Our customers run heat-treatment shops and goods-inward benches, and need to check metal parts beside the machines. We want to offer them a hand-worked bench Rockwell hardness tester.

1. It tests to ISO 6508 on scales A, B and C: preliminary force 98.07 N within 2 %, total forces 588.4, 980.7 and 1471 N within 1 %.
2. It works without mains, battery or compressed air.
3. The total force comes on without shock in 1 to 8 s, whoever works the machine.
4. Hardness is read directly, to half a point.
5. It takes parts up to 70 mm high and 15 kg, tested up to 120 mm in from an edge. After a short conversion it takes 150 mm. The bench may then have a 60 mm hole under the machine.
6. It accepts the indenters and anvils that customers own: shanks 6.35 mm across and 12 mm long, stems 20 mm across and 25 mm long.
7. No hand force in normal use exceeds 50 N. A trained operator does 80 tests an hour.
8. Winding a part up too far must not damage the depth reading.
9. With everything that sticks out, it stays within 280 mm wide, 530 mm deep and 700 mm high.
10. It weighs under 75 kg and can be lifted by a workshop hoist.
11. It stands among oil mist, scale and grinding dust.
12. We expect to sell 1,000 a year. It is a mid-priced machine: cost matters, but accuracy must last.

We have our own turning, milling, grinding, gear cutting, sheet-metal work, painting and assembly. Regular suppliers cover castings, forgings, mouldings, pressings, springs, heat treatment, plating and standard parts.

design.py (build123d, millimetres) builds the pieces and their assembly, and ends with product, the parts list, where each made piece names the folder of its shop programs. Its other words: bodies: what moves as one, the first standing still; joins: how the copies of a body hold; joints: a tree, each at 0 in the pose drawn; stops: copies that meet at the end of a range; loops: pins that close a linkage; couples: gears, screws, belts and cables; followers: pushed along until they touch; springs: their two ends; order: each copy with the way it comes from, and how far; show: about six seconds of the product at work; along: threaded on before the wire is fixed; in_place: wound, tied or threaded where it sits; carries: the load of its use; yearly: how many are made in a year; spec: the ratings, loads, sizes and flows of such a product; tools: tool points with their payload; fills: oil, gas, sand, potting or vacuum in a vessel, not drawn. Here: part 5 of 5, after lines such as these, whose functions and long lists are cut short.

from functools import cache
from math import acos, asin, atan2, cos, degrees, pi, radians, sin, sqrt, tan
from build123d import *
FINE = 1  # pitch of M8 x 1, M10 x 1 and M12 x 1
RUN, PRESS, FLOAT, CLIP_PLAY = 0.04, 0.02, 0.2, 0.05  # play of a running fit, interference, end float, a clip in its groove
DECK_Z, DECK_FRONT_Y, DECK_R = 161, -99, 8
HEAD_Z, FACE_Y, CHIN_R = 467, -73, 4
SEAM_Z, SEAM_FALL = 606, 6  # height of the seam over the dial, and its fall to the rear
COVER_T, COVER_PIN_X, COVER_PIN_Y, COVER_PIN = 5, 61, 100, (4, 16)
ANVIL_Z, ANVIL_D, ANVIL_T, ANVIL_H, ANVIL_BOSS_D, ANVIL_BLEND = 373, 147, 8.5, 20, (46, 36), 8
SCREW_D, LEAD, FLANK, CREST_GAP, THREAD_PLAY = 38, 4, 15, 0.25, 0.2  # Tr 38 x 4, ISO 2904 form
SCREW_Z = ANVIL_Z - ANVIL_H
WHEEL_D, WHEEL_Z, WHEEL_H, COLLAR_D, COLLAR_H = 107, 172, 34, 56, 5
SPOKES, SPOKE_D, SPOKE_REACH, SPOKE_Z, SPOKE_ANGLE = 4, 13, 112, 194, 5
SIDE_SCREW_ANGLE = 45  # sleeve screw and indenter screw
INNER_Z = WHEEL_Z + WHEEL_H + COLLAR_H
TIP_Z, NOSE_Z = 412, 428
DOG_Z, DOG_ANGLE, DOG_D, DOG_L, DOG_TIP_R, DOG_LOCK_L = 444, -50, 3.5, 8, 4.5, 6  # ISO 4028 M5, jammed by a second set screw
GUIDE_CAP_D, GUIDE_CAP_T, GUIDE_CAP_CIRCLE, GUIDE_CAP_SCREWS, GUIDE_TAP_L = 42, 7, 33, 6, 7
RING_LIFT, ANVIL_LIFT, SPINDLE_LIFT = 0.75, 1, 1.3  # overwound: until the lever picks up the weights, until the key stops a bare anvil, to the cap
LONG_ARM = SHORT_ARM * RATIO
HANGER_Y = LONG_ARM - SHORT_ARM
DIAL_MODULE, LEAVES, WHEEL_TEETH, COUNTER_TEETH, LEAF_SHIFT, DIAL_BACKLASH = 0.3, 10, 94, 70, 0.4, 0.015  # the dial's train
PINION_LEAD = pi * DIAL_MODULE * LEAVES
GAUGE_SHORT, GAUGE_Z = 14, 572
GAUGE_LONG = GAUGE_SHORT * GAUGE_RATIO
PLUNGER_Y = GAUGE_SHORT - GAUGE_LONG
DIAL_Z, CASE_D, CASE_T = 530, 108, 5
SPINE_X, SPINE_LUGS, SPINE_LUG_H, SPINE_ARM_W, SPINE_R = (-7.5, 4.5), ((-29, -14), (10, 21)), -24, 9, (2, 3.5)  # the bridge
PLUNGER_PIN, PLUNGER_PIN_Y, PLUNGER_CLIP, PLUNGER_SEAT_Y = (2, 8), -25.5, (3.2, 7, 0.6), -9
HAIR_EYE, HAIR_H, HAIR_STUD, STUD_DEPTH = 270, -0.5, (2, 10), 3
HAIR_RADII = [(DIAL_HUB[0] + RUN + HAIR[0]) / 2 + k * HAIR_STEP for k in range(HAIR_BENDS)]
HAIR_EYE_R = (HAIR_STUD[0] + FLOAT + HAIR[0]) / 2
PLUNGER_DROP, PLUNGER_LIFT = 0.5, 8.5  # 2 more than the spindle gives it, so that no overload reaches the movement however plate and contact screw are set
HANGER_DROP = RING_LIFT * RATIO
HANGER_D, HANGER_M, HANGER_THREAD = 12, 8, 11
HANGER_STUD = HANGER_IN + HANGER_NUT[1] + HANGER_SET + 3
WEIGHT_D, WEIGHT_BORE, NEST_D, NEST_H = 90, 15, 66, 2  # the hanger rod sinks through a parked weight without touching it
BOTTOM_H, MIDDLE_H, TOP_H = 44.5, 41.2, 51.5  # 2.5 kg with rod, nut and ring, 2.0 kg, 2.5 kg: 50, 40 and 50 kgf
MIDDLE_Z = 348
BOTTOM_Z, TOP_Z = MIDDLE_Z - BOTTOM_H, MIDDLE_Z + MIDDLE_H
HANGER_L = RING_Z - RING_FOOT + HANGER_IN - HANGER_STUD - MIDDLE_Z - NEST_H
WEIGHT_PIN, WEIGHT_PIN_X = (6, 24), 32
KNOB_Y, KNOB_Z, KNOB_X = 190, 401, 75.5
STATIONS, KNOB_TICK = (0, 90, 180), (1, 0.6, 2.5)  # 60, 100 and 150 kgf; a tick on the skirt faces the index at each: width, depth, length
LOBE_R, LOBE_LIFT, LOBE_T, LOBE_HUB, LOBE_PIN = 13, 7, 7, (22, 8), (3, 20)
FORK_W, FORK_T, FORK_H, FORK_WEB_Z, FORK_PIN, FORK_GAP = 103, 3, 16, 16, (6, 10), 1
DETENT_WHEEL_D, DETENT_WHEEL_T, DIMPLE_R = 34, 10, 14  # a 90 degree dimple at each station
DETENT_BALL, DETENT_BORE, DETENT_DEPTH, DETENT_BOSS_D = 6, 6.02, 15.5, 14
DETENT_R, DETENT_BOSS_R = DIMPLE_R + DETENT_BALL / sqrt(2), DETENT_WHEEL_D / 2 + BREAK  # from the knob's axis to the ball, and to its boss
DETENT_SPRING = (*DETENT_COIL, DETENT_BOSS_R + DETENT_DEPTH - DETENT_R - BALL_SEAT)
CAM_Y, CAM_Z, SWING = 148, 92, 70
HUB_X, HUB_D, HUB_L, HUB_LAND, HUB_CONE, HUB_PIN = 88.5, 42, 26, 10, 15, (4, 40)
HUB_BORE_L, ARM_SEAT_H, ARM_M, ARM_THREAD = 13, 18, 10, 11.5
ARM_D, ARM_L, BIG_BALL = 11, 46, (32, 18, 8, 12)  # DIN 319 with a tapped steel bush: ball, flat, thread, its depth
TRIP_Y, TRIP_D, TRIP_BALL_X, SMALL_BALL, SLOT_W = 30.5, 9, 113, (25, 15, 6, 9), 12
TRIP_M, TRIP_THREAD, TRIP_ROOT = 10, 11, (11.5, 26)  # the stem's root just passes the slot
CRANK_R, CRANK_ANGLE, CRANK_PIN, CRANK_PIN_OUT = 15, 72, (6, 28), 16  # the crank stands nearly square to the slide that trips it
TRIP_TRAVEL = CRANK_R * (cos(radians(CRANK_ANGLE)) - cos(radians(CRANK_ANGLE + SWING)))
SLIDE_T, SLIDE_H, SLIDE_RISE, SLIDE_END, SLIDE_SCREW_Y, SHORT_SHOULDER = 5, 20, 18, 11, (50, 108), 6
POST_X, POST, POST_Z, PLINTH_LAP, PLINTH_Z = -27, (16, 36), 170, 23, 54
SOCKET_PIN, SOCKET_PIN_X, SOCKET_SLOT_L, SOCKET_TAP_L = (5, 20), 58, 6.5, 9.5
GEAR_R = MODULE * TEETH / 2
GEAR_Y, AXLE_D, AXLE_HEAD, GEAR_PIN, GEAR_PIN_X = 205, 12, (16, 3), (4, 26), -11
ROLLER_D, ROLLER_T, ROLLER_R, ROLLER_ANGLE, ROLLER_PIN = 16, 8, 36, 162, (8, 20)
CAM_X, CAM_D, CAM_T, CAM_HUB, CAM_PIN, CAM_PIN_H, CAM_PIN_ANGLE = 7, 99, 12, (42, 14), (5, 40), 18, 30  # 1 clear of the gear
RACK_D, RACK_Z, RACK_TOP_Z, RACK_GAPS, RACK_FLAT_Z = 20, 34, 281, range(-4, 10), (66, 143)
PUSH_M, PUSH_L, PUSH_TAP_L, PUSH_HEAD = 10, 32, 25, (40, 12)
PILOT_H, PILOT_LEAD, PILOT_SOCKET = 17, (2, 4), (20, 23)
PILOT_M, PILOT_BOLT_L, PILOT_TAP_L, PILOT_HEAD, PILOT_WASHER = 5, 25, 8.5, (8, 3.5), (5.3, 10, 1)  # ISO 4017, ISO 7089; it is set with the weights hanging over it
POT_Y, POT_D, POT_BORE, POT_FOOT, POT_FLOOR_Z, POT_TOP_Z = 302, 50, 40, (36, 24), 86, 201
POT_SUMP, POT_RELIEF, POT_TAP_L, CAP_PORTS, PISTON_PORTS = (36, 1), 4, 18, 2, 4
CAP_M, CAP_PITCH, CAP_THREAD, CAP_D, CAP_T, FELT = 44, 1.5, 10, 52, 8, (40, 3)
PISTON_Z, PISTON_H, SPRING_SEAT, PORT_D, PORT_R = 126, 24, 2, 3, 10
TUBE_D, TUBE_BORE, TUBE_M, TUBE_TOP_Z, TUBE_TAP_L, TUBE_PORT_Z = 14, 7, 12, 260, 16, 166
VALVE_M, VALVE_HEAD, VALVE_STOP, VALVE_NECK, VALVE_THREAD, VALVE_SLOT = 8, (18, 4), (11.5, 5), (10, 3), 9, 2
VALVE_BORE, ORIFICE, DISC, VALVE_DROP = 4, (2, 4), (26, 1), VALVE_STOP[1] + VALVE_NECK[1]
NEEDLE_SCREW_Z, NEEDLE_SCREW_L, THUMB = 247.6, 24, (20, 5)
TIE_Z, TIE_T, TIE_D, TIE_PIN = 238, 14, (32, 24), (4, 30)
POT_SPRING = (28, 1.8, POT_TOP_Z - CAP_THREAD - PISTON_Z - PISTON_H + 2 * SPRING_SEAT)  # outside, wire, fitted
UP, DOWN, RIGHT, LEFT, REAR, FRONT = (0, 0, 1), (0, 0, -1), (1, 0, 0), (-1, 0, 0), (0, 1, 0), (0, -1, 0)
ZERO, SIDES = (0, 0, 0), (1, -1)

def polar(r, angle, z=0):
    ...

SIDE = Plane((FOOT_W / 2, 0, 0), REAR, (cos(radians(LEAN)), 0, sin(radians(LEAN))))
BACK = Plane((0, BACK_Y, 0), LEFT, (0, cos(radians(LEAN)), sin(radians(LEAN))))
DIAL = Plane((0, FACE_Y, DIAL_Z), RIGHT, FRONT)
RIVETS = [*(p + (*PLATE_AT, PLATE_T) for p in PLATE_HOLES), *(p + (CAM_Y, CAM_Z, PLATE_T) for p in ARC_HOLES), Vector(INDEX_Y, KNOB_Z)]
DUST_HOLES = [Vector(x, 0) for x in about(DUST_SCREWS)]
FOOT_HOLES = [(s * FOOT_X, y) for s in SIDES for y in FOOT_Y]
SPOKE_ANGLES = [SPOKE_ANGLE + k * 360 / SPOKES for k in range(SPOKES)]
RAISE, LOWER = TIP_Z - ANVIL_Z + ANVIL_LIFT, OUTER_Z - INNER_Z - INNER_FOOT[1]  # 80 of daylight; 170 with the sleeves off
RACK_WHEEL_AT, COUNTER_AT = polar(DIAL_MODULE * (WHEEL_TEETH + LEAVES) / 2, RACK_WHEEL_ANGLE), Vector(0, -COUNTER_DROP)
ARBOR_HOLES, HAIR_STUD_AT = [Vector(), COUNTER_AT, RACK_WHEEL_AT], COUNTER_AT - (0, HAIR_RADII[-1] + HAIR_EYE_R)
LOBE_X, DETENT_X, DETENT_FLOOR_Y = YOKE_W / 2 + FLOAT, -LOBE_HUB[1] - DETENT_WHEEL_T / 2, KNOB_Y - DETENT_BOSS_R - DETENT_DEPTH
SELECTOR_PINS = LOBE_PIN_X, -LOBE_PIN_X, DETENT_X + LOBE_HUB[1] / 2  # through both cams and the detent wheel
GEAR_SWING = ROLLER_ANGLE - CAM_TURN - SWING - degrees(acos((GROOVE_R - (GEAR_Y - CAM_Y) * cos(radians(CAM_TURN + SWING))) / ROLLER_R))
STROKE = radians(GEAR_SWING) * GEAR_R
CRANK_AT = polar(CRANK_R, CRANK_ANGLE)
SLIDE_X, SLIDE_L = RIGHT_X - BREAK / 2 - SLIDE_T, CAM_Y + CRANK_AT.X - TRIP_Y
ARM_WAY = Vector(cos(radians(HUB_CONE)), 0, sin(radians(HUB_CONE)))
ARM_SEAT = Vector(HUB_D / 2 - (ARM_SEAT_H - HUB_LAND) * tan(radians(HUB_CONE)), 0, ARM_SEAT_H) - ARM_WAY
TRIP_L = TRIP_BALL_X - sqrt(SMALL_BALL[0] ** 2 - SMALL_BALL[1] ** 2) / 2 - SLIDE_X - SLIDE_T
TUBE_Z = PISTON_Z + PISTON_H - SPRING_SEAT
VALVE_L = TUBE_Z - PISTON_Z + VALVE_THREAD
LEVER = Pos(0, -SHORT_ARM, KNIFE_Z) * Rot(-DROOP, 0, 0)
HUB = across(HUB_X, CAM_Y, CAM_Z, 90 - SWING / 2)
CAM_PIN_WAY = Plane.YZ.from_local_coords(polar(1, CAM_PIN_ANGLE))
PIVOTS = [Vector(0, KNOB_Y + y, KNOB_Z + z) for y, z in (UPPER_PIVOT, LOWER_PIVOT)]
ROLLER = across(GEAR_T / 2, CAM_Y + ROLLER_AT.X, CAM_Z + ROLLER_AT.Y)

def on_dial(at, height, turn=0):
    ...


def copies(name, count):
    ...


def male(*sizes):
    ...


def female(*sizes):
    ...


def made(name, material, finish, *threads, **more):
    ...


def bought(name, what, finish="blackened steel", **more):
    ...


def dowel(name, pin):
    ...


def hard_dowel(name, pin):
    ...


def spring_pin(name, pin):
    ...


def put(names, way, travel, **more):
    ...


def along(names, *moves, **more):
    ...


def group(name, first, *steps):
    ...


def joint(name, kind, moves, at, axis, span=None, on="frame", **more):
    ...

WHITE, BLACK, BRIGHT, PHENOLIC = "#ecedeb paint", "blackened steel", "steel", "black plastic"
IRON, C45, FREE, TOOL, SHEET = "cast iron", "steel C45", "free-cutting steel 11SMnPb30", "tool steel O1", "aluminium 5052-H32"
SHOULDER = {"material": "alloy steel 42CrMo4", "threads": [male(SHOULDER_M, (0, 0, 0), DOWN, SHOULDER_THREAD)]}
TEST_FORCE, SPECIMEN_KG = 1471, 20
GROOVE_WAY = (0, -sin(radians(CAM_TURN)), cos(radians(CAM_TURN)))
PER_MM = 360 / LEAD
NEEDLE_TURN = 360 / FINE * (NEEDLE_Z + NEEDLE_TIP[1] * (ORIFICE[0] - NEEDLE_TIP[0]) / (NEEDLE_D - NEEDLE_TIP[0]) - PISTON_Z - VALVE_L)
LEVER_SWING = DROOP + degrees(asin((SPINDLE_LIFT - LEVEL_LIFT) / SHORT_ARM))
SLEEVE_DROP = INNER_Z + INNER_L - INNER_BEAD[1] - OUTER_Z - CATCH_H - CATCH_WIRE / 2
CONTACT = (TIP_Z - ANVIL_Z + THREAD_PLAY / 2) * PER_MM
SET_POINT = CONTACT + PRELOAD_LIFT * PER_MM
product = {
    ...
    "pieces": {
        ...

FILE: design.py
        **made("Hanger rod", FREE, BLACK, male(HANGER_M, ZERO, DOWN, HANGER_THREAD), male(HANGER_M, (0, 0, HANGER_L), UP, HANGER_STUD)),
        **made("Bottom weight", FREE, BLACK, female(HANGER_M, (0, 0, BOTTOM_H + NEST_H), DOWN, HANGER_THREAD + 2)),
        **made("Middle weight", FREE, BLACK),
        **made("Top weight", FREE, BLACK),
        **bought("Hanger nut", f"ISO4035 M{HANGER_M}"),
        **dowel("Weight pin", WEIGHT_PIN),

        **made("Selector bracket", IRON, "dark grey paint"),
        **made("Selector shaft", C45, BRIGHT),
        **made("Selector cam", C45, BLACK),
        **made("Upper fork", "steel DC01", "zinc steel"),
        **made("Lower fork", "steel DC01", "zinc steel"),
        **made("Selector knob", "bakelite", PHENOLIC),
        **made("Knob insert", "brass C360", "brass"),
        **made("Detent wheel", "alloy steel 42CrMo4", BLACK),
        **made("Detent spring", "spring steel", BRIGHT),
        **bought("Selector screw", "ISO4762 M6x20"),
        **bought("Fork pivot", "shoulder screw ISO 7379 8 x 20 M6", **SHOULDER),
        **dowel("Fork pin", FORK_PIN),
        **spring_pin("Selector cam pin", LOBE_PIN),
        **bought("Knob screw", "ISO4026 M4x6"),
        **bought("Detent ball", "BALL 6", BRIGHT),

        **made("Drive bracket", IRON, "dark grey paint"),
        **made("Rack guide", IRON, BLACK),
        **made("Cam shaft", C45, BRIGHT),
        **made("Handle shaft", C45, BRIGHT),
        **made("Loading cam", C45, BLACK),
        **made("Loading gear", C45, BLACK),
        **made("Gear shaft", C45, BRIGHT),
        **made("Cam roller", "bearing steel 100Cr6", BRIGHT),
        **made("Rack shaft", C45, BRIGHT, female(PUSH_M, (0, 0, RACK_TOP_Z - CAM_Z), DOWN, PUSH_TAP_L)),
        **made("Push rod", FREE, BLACK, male(PUSH_M, (0, 0, -PUSH_HEAD[1]), DOWN, PUSH_L)),
        **made("Weight pilot", FREE, BLACK),
        **made("Trip slide", "mild steel S235", BLACK, female(TRIP_M, ZERO, UP, SLIDE_T, FINE)),
        **made("Loading stem", C45, "chrome", male(TRIP_M, ZERO, DOWN, TRIP_THREAD, FINE), male(SMALL_BALL[2], (0, 0, TRIP_L), UP, SMALL_BALL[3] - 1)),
        **made("Handle hub", FREE, "chrome", female(ARM_M, ARM_SEAT, -ARM_WAY, ARM_THREAD + 2, FINE)),
        **made("Unloading stem", C45, "chrome", male(ARM_M, ZERO, DOWN, ARM_THREAD, FINE), male(BIG_BALL[2], (0, 0, ARM_L), UP, BIG_BALL[3] - 1)),
        **bought("Loading ball", "ball knob DIN 319 25 M6", PHENOLIC, material="bakelite", threads=[female(SMALL_BALL[2], ZERO, UP, SMALL_BALL[3])]),
        **bought("Unloading ball", "ball knob DIN 319 32 M8", PHENOLIC, material="bakelite", threads=[female(BIG_BALL[2], ZERO, UP, BIG_BALL[3])]),
        **bought("Bracket screw", "ISO4762 M8x30"),
        **bought("Rack guide screw", "ISO4762 M6x25"),
        **bought("Shaft clip", "DIN6799 8"),
        **spring_pin("Cam pin", CAM_PIN),
        **hard_dowel("Crank pin", CRANK_PIN),
        **dowel("Socket pin", SOCKET_PIN),
        **bought("Handle shaft screw", "ISO4762 M4x16"),
        **spring_pin("Hub pin", HUB_PIN),
        **bought("Slide screw", "shoulder screw ISO 7379 8 x 6 M6", **SHOULDER),
        **hard_dowel("Roller pin", ROLLER_PIN),
        **bought("Needle cage", "needle roller bearing K 8 x 11 x 8", BRIGHT, material="bearing steel 100Cr6"),
        **spring_pin("Gear pin", GEAR_PIN),
        **bought("Stem nut", "ISO4035 M10x1"),
        **bought("Push rod nut", "ISO4035 M10"),
        **bought("Pilot washer", f"ISO7089 M{PILOT_M}", "zinc steel"),
        **bought("Pilot bolt", f"ISO4017 M{PILOT_M}x{PILOT_BOLT_L}"),

        **made("Dashpot cylinder", IRON, BLACK, female(CAP_M, (0, 0, POT_TOP_Z - PLINTH_Z), DOWN, CAP_THREAD, CAP_PITCH), female(10, ZERO, UP, POT_TAP_L)),
        **made("Dashpot cap", FREE, BLACK, male(CAP_M, ZERO, DOWN, CAP_THREAD, CAP_PITCH)),
        **made("Felt pad", "felt", "#d8d2c0 felt"),
        **made("Dashpot piston", FREE, BRIGHT),
        **made("Piston rod", C45, BRIGHT, female(VALVE_M, ZERO, UP, VALVE_THREAD + 2, FINE), female(VALVE_M, (0, 0, TUBE_TOP_Z - TUBE_Z), DOWN, TUBE_TAP_L, FINE),
               male(TUBE_M, (0, 0, TUBE_TOP_Z - TUBE_Z), DOWN, TUBE_M, FINE)),
        **made("Valve screw", "brass C360", "brass", male(VALVE_M, (0, 0, VALVE_L), DOWN, VALVE_THREAD + 2, FINE)),
        **made("Valve disc", "brass C260", "brass"),
        **made("Valve spring", "spring steel", BRIGHT),
        **made("Dashpot spring", "spring steel", BRIGHT),
        **made("Oil needle", C45, BRIGHT),
        **made("Needle screw", "brass C360", "brass", male(VALVE_M, ZERO, UP, NEEDLE_SCREW_L, FINE)),
        **made("Dashpot arm", "mild steel S235", BLACK),
        **bought("Dashpot screw", "ISO4762 M10x35"),
        **bought("Needle nut", "ISO4035 M8x1"),
        **bought("Piston rod nut", "ISO4035 M12x1"),
        **spring_pin("Arm pin", TIE_PIN),
    },
    "bodies": {
        "frame": ["Frame-1"],
        "top cover": ["Top cover-1"],
        "handwheel": ["Handwheel-1", *copies("Spoke", SPOKES), "Thrust bearing race-1"],
        "inner sleeve": ["Inner sleeve-1"],
        "table": ["Elevating screw-1", "Outer sleeve-1", "Sleeve ring-1", "Sleeve screw-1", "Anvil-1"],
        "spindle": ["Spindle-1", "Indenter-1", "Diamond tip-1", "Indenter screw-1", "Measuring rod-1"],
        "main lever": ["Main lever-1", "Fulcrum knife-1", "Knife screw-1", "Round knife-1", "Tail knife-1", *copies("Tail knife screw", 2),
                       "Adjusting block-1", *copies("Block screw", 2)],
        "measuring lever": ["Measuring lever-1", "Adjusting plate-1", *copies("Plate screw", 2), "Contact screw-1", "Contact ball-1", "Contact nut-1"],
        "plunger": ["Dial plunger-1", "Plunger pin-1", "Plunger clip-1", "Connecting rod-1", "Rod nut-1"],
        "rack pinion": ["Rack pinion-1", "Rack wheel-1"],
        "pointer": ["Centre pinion-1", "Pointer collet-1", "Pointer-1"],
        "counter": ["Counter arbor-1", "Counter wheel-1", "Hairspring-1", "Pointer collet-2", "Counter pointer-1"],
        "bezel": ["Bezel-1", "Scale ring-1", "Dial glass-1"],
        "cam": ["Cam shaft-1", "Shaft clip-1", "Loading cam-1", "Cam pin-1", "Crank pin-1", "Socket pin-1", "Handle shaft-1", "Handle shaft screw-1",
                "Handle hub-1", "Hub pin-1", "Unloading stem-1", "Unloading ball-1"],
        "trip slide": ["Trip slide-1", "Loading stem-1", "Stem nut-1", "Loading ball-1"],
        "gear": ["Loading gear-1", "Gear shaft-1", "Gear pin-1", "Roller pin-1", "Needle cage-1", "Cam roller-1"],
        "rack": ["Rack shaft-1", "Push rod-1", "Push rod nut-1", "Weight pilot-1", "Pilot washer-1", "Pilot bolt-1", "Dashpot arm-1", "Arm pin-1",
                 "Piston rod-1", "Piston rod nut-1", "Dashpot piston-1", "Valve screw-1", "Valve spring-1", "Needle nut-1"],
        "valve": ["Valve disc-1"],
        "needle": ["Needle screw-1", "Oil needle-1"],
        "hanger": ["Bottom weight-1", "Hanger rod-1", "Hanger nut-1", "Hanger ring-1"],
        "middle weight": ["Middle weight-1", "Weight pin-3", "Weight pin-4"],
        "top weight": ["Top weight-1", "Weight pin-1", "Weight pin-2"],
        "selector": ["Selector shaft-1", *copies("Selector cam", 2), "Detent wheel-1", *copies("Selector cam pin", len(SELECTOR_PINS)), "Selector knob-1", "Knob insert-1", "Knob screw-1"],
        "detent": ["Detent ball-1"],
        "upper fork": ["Upper fork-1", "Fork pin-1"],
        "lower fork": ["Lower fork-1", "Fork pin-2"],
    },
    "joins": [
        *([pin, "Frame-1", "press"] for pin in copies("Cover dowel", 2) + copies("Knife seat dowel", 4) + copies("Drive rivet", len(RIVETS))),
        ["Thrust bearing washer-1", "Screw seat-1", "rests"],
        ["Thrust bearing race-1", "Handwheel-1", "press"],
        ["Sleeve ring-1", "Outer sleeve-1", "snap"],
        ["Anvil-1", "Elevating screw-1", "rests"],
        ["Guide liner-1", "Spindle guide-1", "glue"],  # retaining compound
        ["Ball cage-1", "Spindle guide-1", "rests"],  # cage and balls roll up by half the spindle's lift
        ["Measuring rod-1", "Spindle-1", "rests"],
        *([knife, "Main lever-1", "press"] for knife in ("Fulcrum knife-1", "Round knife-1")),
        ["Gauge pivot-1", "Gauge bracket-1", "press"],
        ["Contact ball-1", "Contact screw-1", "press"],
        ["Plunger pin-1", "Dial plunger-1", "press"],
        ["Rack wheel-1", "Rack pinion-1", "press"],
        ["Counter wheel-1", "Counter arbor-1", "press"],
        ["Hairspring-1", "Counter wheel-1", "solder"],
        ["Hairspring stud-1", "Movement bridge-1", "press"],
        ["Centre face-1", "Dial case-1", "glue"],
        ["Dial glass-1", "Bezel-1", "glue"],  # bedded in silicone
        *(["Pointer collet-1", other, "press"] for other in ("Pointer-1", "Centre pinion-1")),
        *(["Pointer collet-2", other, "press"] for other in ("Counter pointer-1", "Counter arbor-1")),
        *([pin, weight, "press"] for pin, weight in zip(copies("Weight pin", 4), ["Top weight-1"] * 2 + ["Middle weight-1"] * 2)),
        ["Fork pin-1", "Upper fork-1", "press"],
        ["Fork pin-2", "Lower fork-1", "press"],
        *([pin, "Selector shaft-1", "press"] for pin in copies("Selector cam pin", len(SELECTOR_PINS))),
        ["Selector knob-1", "Knob insert-1", "overmould"],
        ["Cam pin-1", "Cam shaft-1", "press"],
        ["Socket pin-1", "Cam shaft-1", "press"],
        ["Hub pin-1", "Handle shaft-1", "press"],
        ["Crank pin-1", "Loading cam-1", "press"],
        ["Gear pin-1", "Gear shaft-1", "press"],
        ["Roller pin-1", "Loading gear-1", "press"],
        ["Arm pin-1", "Rack shaft-1", "press"],
        ["Oil needle-1", "Needle screw-1", "press"],
        ["Felt pad-1", "Dashpot cap-1", "press"],
    ],
    "joints": [
        joint("elevation", "slide", "table", (0, 0, DECK_Z), UP, [-LOWER, RAISE]),  # with the sleeves off it sinks 90 further, through the bench
        joint("handwheel", "hinge", "handwheel", (0, 0, WHEEL_Z), DOWN, [-LOWER * PER_MM, RAISE * PER_MM], lifts_off=True,
              holds_by=["Handwheel-1", "Elevating screw-1"]),
        joint("inner sleeve", "slide", "inner sleeve", (0, 0, INNER_Z), UP, [-SLEEVE_DROP, LOWER], on="table"),
        joint("spindle", "slide", "spindle", (0, 0, HEAD_Z), UP, [0, SPINDLE_LIFT]),
        joint("main lever", "hinge", "main lever", LEVER.position, RIGHT, [0, LEVER_SWING]),  # it rocks on a knife edge
        joint("measuring lever", "hinge", "measuring lever", (0, GAUGE_SHORT, GAUGE_Z), LEFT, [0, degrees(asin(PLUNGER_LIFT / GAUGE_LONG))]),
        joint("plunger", "slide", "plunger", (0, PLUNGER_Y, DIAL_Z), UP, [-PLUNGER_DROP, PLUNGER_LIFT]),
        joint("rack pinion", "hinge", "rack pinion", on_dial(RACK_WHEEL_AT, 0).position, REAR),
        joint("pointer", "hinge", "pointer", DIAL.origin, REAR),
        joint("counter", "hinge", "counter", on_dial(COUNTER_AT, 0).position, REAR),
        joint("bezel", "hinge", "bezel", DIAL.origin, REAR, holds_by=["Bezel spring-1", "Bezel-1"]),
        joint("unloading handle", "hinge", "cam", (0, CAM_Y, CAM_Z), RIGHT, [0, SWING]),
        joint("loading handle", "slide", "trip slide", (SLIDE_X + SLIDE_T / 2, TRIP_Y, CAM_Z + SLIDE_RISE), FRONT, [0, TRIP_TRAVEL]),
        joint("gear", "hinge", "gear", (0, GEAR_Y, CAM_Z), RIGHT, [-GEAR_SWING, degrees(FLOAT / GEAR_R)]),
        joint("rack", "slide", "rack", (0, HANGER_Y, CAM_Z), UP, [-STROKE, FLOAT]),
        joint("one-way valve", "slide", "valve", (0, POT_Y, PISTON_Z), DOWN, [0, VALVE_NECK[1] - DISC[1]], on="rack"),  # the oil opens it as the weights are lifted
        joint("oil needle", "screw", "needle", (0, POT_Y, TUBE_TOP_Z), UP, [-NEEDLE_TURN, 360 / FINE * (TUBE_TAP_L + 1)], on="rack", pitch=FINE, comes_out=True,
              holds_by=["Needle nut-1", "Needle screw-1"]),
        # Hanger and weights have no guides: they stand on each other and on the push rod, or hang free on tail knife and forks
        joint("hanger", "slide", "hanger", (0, HANGER_Y, BOTTOM_Z), UP, [0, STROKE], on="rack"),
        joint("middle weight", "slide", "middle weight", (0, HANGER_Y, MIDDLE_Z), UP, [0, HANGER_DROP - FORK_GAP], on="hanger"),
        joint("top weight", "slide", "top weight", (0, HANGER_Y, TOP_Z), UP, [0, HANGER_DROP - FORK_GAP], on="middle weight"),
        joint("selector", "hinge", "selector", (0, KNOB_Y, KNOB_Z), RIGHT, holds_by=["Detent ball-1", "Detent wheel-1"]),
        joint("detent", "slide", "detent", (0, KNOB_Y - DETENT_R, KNOB_Z), FRONT, [0, (DETENT_WHEEL_D + DETENT_BALL) / 2 - DETENT_R]),
        joint("upper fork", "hinge", "upper fork", PIVOTS[0], RIGHT, [-14, 0]),
        joint("lower fork", "hinge", "lower fork", PIVOTS[1], RIGHT, [-25, 0]),
        joint("top cover", "slide", "top cover", (0, COVER_PIN_Y, SEAM_Z), UP, [0, 100], loose=True),
    ],
    "stops": [
        {"joint": "handwheel", "at": -LOWER * PER_MM, "between": ["Inner sleeve-1", "Handwheel-1"]},  # with the sleeves pushed right together
        {"joint": "handwheel", "at": RAISE * PER_MM, "between": ["Elevating screw-1", "Screw key-1"]},
        {"joint": "inner sleeve", "at": -SLEEVE_DROP, "between": ["Inner sleeve-1", "Sleeve ring-1"]},
        {"joint": "inner sleeve", "at": LOWER, "between": ["Inner sleeve-1", "Outer sleeve-1"]},
        {"joint": "spindle", "at": 0, "between": ["Spindle-1", "Spindle guide-1"]},
        {"joint": "spindle", "at": SPINDLE_LIFT, "between": ["Spindle-1", "Guide cap-1"]},
        {"joint": "oil needle", "at": -NEEDLE_TURN, "between": ["Oil needle-1", "Valve screw-1"]},
        {"joint": "unloading handle", "at": 0, "between": ["Crank pin-1", "Drive bracket-1"]},
        {"joint": "unloading handle", "at": SWING, "between": ["Crank pin-1", "Drive bracket-1"]},
    ],
    "loops": [
        {"between": ["trip slide", "cam"], "type": "slot", "at": [SLIDE_X + SLIDE_T / 2, CAM_Y + CRANK_AT.X, CAM_Z + CRANK_AT.Y], "axis": RIGHT, "along": UP},
        {"between": ["cam", "gear"], "type": "slot", "at": ROLLER.position + (ROLLER_T / 2, 0, 0), "axis": RIGHT, "along": GROOVE_WAY},
    ],
    "couples": [
        {"follows": "elevation", "drive": "handwheel", "ratio": 1 / PER_MM, "between": ["Elevating screw-1", "Handwheel-1"]},
        {"follows": "rack", "drive": "gear", "ratio": radians(GEAR_R), "between": ["Rack shaft-1", "Loading gear-1"]},
        {"follows": "rack pinion", "drive": "plunger", "ratio": -360 / PINION_LEAD, "between": ["Rack pinion-1", "Dial plunger-1"]},
        {"follows": "pointer", "drive": "rack pinion", "ratio": -WHEEL_TEETH / LEAVES, "between": ["Centre pinion-1", "Rack wheel-1"]},
        {"follows": "counter", "drive": "pointer", "ratio": -LEAVES / COUNTER_TEETH, "between": ["Counter wheel-1", "Centre pinion-1"]},
    ],
    "followers": [
        {"joint": "inner sleeve", "between": ["Inner sleeve-1", "Handwheel-1"], "toward": -1},
        {"joint": "spindle", "between": ["Diamond tip-1", "Anvil-1"], "toward": -1},
        {"joint": "main lever", "between": ["Round knife-1", "Spindle-1"], "toward": -1},
        {"joint": "measuring lever", "between": ["Contact ball-1", "Measuring rod-1"], "toward": -1},
        {"joint": "plunger", "between": ["Connecting rod-1", "Measuring lever-1"], "toward": -1},
        {"joint": "detent", "between": ["Detent ball-1", "Detent wheel-1"], "toward": -1},
        {"joint": "upper fork", "between": ["Fork pin-1", "Selector cam-1"], "toward": -1},
        {"joint": "lower fork", "between": ["Fork pin-2", "Selector cam-2"], "toward": -1},
        {"joint": "hanger", "between": ["Hanger ring-1", "Tail knife-1"], "toward": -1},
        {"joint": "middle weight", "between": ["Weight pin-3", "Lower fork-1"], "toward": -1},
        {"joint": "top weight", "between": ["Weight pin-1", "Upper fork-1"], "toward": -1},
    ],
    "springs": [
        {"copy": "Plunger spring-1", "from": ["plunger", [0, PLUNGER_Y, DIAL_Z + PLUNGER_SEAT_Y]], "to": ["frame", [0, PLUNGER_Y, DIAL_Z + SPINE_LUGS[1][0]]]},
        {"copy": "Hairspring-1", "from": ["counter", on_dial(COUNTER_AT + (0, HAIR_RADII[0]), HAIR_H).position],
         "to": ["frame", on_dial(HAIR_STUD_AT + polar(HAIR_EYE_R, 90 - HAIR_EYE), HAIR_H).position]},
        {"copy": "Dashpot spring-1", "from": ["rack", [0, POT_Y, TUBE_Z]], "to": ["frame", [0, POT_Y, TUBE_Z + POT_SPRING[2]]]},
        {"copy": "Valve spring-1", "from": ["rack", [0, POT_Y, PISTON_Z - VALVE_DROP]], "to": ["valve", [0, POT_Y, PISTON_Z - DISC[1]]]},
        {"copy": "Detent spring-1", "from": ["frame", [0, DETENT_FLOOR_Y, KNOB_Z]], "to": ["detent", [0, DETENT_FLOOR_Y + DETENT_SPRING[2], KNOB_Z]]},
    ],
    # Hands and gravity drive it all: there is no current, air or motor, and the dashpot's oil is the only fluid.
    "fills": [{"in": "Dashpot cylinder-1", "of": "mineral oil", "litres": 0.09}],
    "tools": [{"on": "Anvil-1", "at": [0, 0, ANVIL_Z], "payload_kg": SPECIMEN_KG}],
    "carries": [{"on": ["Anvil-1"], "newtons": TEST_FORCE + 10 * SPECIMEN_KG}],
    "order": [
        {"put": ["Frame-1"]},
        put(copies("Levelling bolt", len(FOOT_HOLES)), DOWN, 40),
        # spindle
        group("spindle", "Spindle guide-1",
              put("Guide liner-1", UP, 60),
              put("Ball cage-1", UP, 60),
              put("Spindle-1", UP, 80),
              put("Guide cap-1", UP, 35),
              put(copies("Guide cap screw", GUIDE_CAP_SCREWS), UP, 20),
              put("Dust cover-1", DOWN, 15),
              put(copies("Dust cover screw", len(DUST_HOLES)), DOWN, 15),
              put("Dog screw-1", polar(1, DOG_ANGLE), 20),
              put("Dog lock screw-1", polar(1, DOG_ANGLE), 15)),
        along("@spindle", (0, 0, -70), (0, -150, 0)),
        put(copies("Guide screw", 3), DOWN, 45),
        put(["Indenter-1", "Diamond tip-1"], DOWN, 20),
        put("Indenter screw-1", polar(1, SIDE_SCREW_ANGLE), 20),
        # dashpot and loading drive
        group("needle", "Needle screw-1", put("Oil needle-1", DOWN, 15)),
        group("piston", "Valve screw-1", put("Valve spring-1", UP, 45), put("Valve disc-1", UP, 40), put("Dashpot piston-1", UP, 35), put("Piston rod-1", UP, 20)),
        group("dashpot", "Dashpot cylinder-1", put("@piston", UP, 100), put("Dashpot spring-1", UP, 120), put("Dashpot cap-1", UP, 80), put("Felt pad-1", UP, 70)),
        group("gear", "Loading gear-1", put("Roller pin-1", RIGHT, 20), put("Needle cage-1", RIGHT, 15), put("Cam roller-1", RIGHT, 15)),
        group("cam shaft", "Cam shaft-1", put("Socket pin-1", UP, 25)),
        group("drive", "Drive bracket-1",
              put("Trip slide-1", UP, 40),
              put(copies("Slide screw", 2), LEFT, 30),
              put("Rack shaft-1", UP, 180),
              along("@gear", (0, -12, 0), (0, 0, 120)),
              put("Gear shaft-1", LEFT, 90),
              put("Gear pin-1", UP, 70),
              put("Rack guide-1", UP, 110),
              put(copies("Rack guide screw", 2), UP, 40),
              put("@dashpot", REAR, 60),
              put("Dashpot screw-1", DOWN, 60),
              put("Dashpot arm-1", UP, 70),
              put("Arm pin-1", RIGHT, 40),
              put("Piston rod nut-1", UP, 20),
              put("Needle nut-1", UP, 20),
              put("@needle", UP, 120),
              put("Push rod nut-1", UP, 20),
              put("Push rod-1", UP, 40),
              put("Weight pilot-1", UP, 20),
              put("Pilot washer-1", UP, 20),
              put("Pilot bolt-1", UP, 30),
              put("Loading cam-1", GROOVE_WAY, 110),
              put("@cam shaft", RIGHT, 90),
              put("Crank pin-1", RIGHT, 40),  # pressed against a packer behind the cam
              put("Cam pin-1", CAM_PIN_WAY, 50),
              put("Shaft clip-1", DOWN, 14)),
        put("@drive", DOWN, 320),
        put(copies("Bracket screw", 4), DOWN, 60),
        put("Handle shaft-1", RIGHT, 40),
        put("Handle shaft screw-1", RIGHT, 40),
        group("unloading handle", "Handle hub-1", *(put(name, (HUB * Pos(ARM_WAY)).position - HUB.position, 20) for name in ("Unloading stem-1", "Unloading ball-1"))),
        put("@unloading handle", RIGHT, 30),
        put("Hub pin-1", -HUB.x_axis.direction, 45),
        put("Loading stem-1", RIGHT, 70),
        along("Stem nut-1", (-25, 0, 0), (0, 0, -110)),
        put("Loading ball-1", RIGHT, 20),
        # elevating unit
        put("Screw seat-1", UP, 50),
        put(copies("Seat screw", 3), UP, 30),
        put("Thrust bearing washer-1", UP, 20),  # the 51109 is separable: its shaft washer lies on the seat
        group("handwheel", "Handwheel-1",
              put("Thrust bearing race-1", DOWN, 20),  # the housing washer is pressed in on the bench; then grease holds the ball cage on it
              *(put(name, polar(1, a), 20) for name, a in zip(copies("Spoke", SPOKES), SPOKE_ANGLES))),
        put("@handwheel", UP, 30),
        group("sleeves", "Inner sleeve-1", put("Sleeve ring-1", UP, 40), put("Outer sleeve-1", UP, 40)),
        put("@sleeves", UP, 20),
        put("Elevating screw-1", DOWN, SCREW_Z + 3, lead=LEAD, at=ZERO),
        along("Screw key-1", (0, 12, 0), (0, 0, -140)),
        put(copies("Key screw", 2), DOWN, 140),
        put("Sleeve screw-1", polar(1, SIDE_SCREW_ANGLE), 25),
        along("Anvil-1", (0, 0, 30), (0, -180, 0)),
        # force selector
        group("upper fork", "Upper fork-1", put("Fork pin-1", RIGHT, 15)),
        group("lower fork", "Lower fork-1", put("Fork pin-2", LEFT, 15)),
        group("selector", "Selector bracket-1",
              put("Detent spring-1", REAR, 70),
              put("Detent ball-1", REAR, 60),
              put("Detent wheel-1", REAR, 50),
              put("Selector shaft-1", RIGHT, 85),
              put("Selector cam-1", RIGHT, 30),
              put("Selector cam-2", LEFT, 20),
              put(copies("Selector cam pin", len(SELECTOR_PINS)), REAR, 40),
              put("@upper fork", UP, 40),
              put("@lower fork", DOWN, 40),
              put(["Fork pivot-1", "Fork pivot-3"], RIGHT, 40),
              put(["Fork pivot-2", "Fork pivot-4"], LEFT, 40)),
        put("@selector", REAR, 220),
        put(copies("Selector screw", 4), REAR, 210),
        group("knob", "Selector knob-1", put("Knob insert-1", LEFT, 25)),
        put("@knob", RIGHT, 35),
        put("Knob screw-1", REAR, 180),
        # weights and levers
        along("Bottom weight-1", (0, 0, PILOT_SOCKET[1]), (0, 150, 0)),
        group("middle weight", "Middle weight-1", put("Weight pin-3", RIGHT, 20), put("Weight pin-4", LEFT, 20)),
        along("@middle weight", (0, 0, 3), (0, 150, 0)),
        group("top weight", "Top weight-1", put("Weight pin-1", RIGHT, 20), put("Weight pin-2", LEFT, 20)),
        along("@top weight", (0, 0, 3), (0, 150, 0)),
        put("Hanger rod-1", UP, 240),
        put("Hanger nut-1", UP, 110),
        put("Hanger ring-1", UP, 110),
        put(copies("Knife seat dowel", 4), UP, 90),
        group("main lever", "Main lever-1", put("Fulcrum knife-1", RIGHT, 60), put("Round knife-1", RIGHT, 45), put("Knife screw-1", FRONT, 15),
              put("Tail knife-1", UP, 20), put(copies("Tail knife screw", 2), UP, 20),
              put("Adjusting block-1", UP, 30), put("Block screw-1", RIGHT, 20), put("Block screw-2", LEFT, 20)),
        along("@main lever", (0, -22, 0), (0, 0, 110), turn={"at": (LEVER * Pos(0, LONG_ARM, 0)).position, "axis": LEFT, "angle": 15}),
        put(copies("Knife seat", 2), UP, 90),
        put(copies("Knife seat screw", 4), UP, 100),
        # dial and depth gauge
        group("pointer", "Pointer collet-1", put("Pointer-1", FRONT, 5)),
        group("counter", "Pointer collet-2", put("Counter pointer-1", FRONT, 5)),
        group("rack pinion", "Rack pinion-1", put("Rack wheel-1", FRONT, 12)),
        group("counter wheel", "Counter arbor-1", put("Counter wheel-1", FRONT, 15), put("Hairspring-1", REAR, 12)),
        group("bridge", "Movement bridge-1",
              put("Hairspring stud-1", FRONT, 8),
              put("Plunger spring-1", REAR, 15),
              put("Dial plunger-1", UP, 60),
              put("Plunger clip-1", LEFT, 12),
              put("Plunger pin-1", REAR, 20)),
        group("bezel", "Bezel-1", put("Dial glass-1", REAR, 15)),
        group("dial", "Dial case-1",
              put("Movement plate-1", REAR, 20),
              put(copies("Movement pillar", 2), REAR, 20),
              put(copies("Movement screw", 2), FRONT, 20),
              put("Centre pinion-1", REAR, 25),
              put("@rack pinion", REAR, 20),
              put("@counter wheel", REAR, 25),
              put("@bridge", REAR, 30),
              put(copies("Bridge washer", 2), REAR, 20),
              put(copies("Bridge screw", 2), REAR, 25),
              put("Centre face-1", FRONT, 10),
              put("@counter", FRONT, 10),
              {"put": ["Bezel spring-1"], "in_place": "opened"},
              put("Scale ring-1", FRONT, 10),
              put("@pointer", FRONT, 10),
              put("@bezel", FRONT, 20)),
        put("@dial", FRONT, 40),
        along(copies("Case screw", 2), (0, 20, 0), (0, 0, 70)),
        put("Measuring rod-1", UP, 100),
        put(copies("Gauge pillar", 2), UP, 90),
        group("contact", "Contact screw-1", put("Contact ball-1", DOWN, 5)),
        group("measuring lever", "Measuring lever-1", put("Adjusting plate-1", UP, 10), put(copies("Plate screw", 2), UP, 15),
              put("@contact", UP, 20), put("Contact nut-1", UP, 15)),
        group("gauge", "Gauge bracket-1", put("@measuring lever", UP, 20), put("Gauge pivot-1", RIGHT, 30)),
        put("@gauge", UP, 70),
        put(copies("Pillar screw", 2), UP, 100),
        along("Rod nut-1", (0, 0, 3), (12, 0, 0), (0, 0, 60)),
        put("Connecting rod-1", UP, 60),
        # plates and covers
        put(["Loading plate-1", "Unloading plate-1"], SIDE.z_dir, 8),
        put(copies("Drive rivet", len(RIVETS)), SIDE.z_dir, 8),
        put("Rear cover-1", BACK.z_dir, 20),
        put(copies("Rear cover screw", 4), BACK.z_dir, 20),
        put(copies("Cover dowel", 2), UP, 20),
        put("Top cover-1", UP, 40),
    ],
    "show": [
        {"move": {"selector": STATIONS[2], "handwheel": -5 * 360}, "seconds": 1},
        {"move": {"handwheel": CONTACT}, "seconds": 1.5},
        {"move": {"handwheel": SET_POINT}, "seconds": 0.7},  # preliminary force: three turns of the pointer
        {"move": {"bezel": -15}, "seconds": 0.3},
        {"move": {"unloading handle": SWING}, "seconds": 1.2},
        {"move": {"unloading handle": 0}, "seconds": 0.8},
        {"move": {"handwheel": 0, "top cover": 70}, "seconds": 1},
        {"move": {"selector": 0, "bezel": 0, "top cover": 0}, "seconds": 0.7},
    ],
    "spec": {
        "size": [238, 466, 630],
        "grams": 65000,
        "mates": [["Spindle-1", "indenter socket 6.35"], ["Elevating screw-1", "anvil socket 20"], ["Frame-1", "M10"]],
        "work": [
            {"drive": "handwheel", "by": "hand", "out": "elevation", "travel": 80, "newtons": 300},  # a 20 kg specimen and the preliminary force
            {"drive": "unloading handle", "by": "hand", "out": "rack", "travel": 25},
        ],
        "loads": [
            {"on": "Indenter-1", "newtons": TEST_FORCE, "way": UP, "at": [0, 0, TIP_Z]},
            *({"on": seat, "newtons": TEST_FORCE / 2, "way": UP} for seat in copies("Knife seat", 2)),
            {"in": "Dashpot cylinder-1", "bar": 1},
        ],
        "flows": [{"of": "mineral oil", "bar": 1, "in": [0, POT_Y, POT_FLOOR_Z + 10], "out": [PORT_R, POT_Y, TUBE_PORT_Z],
                   "open": {"oil needle": NEEDLE_TURN}, "shut": {"oil needle": -NEEDLE_TURN}}],
    },
}
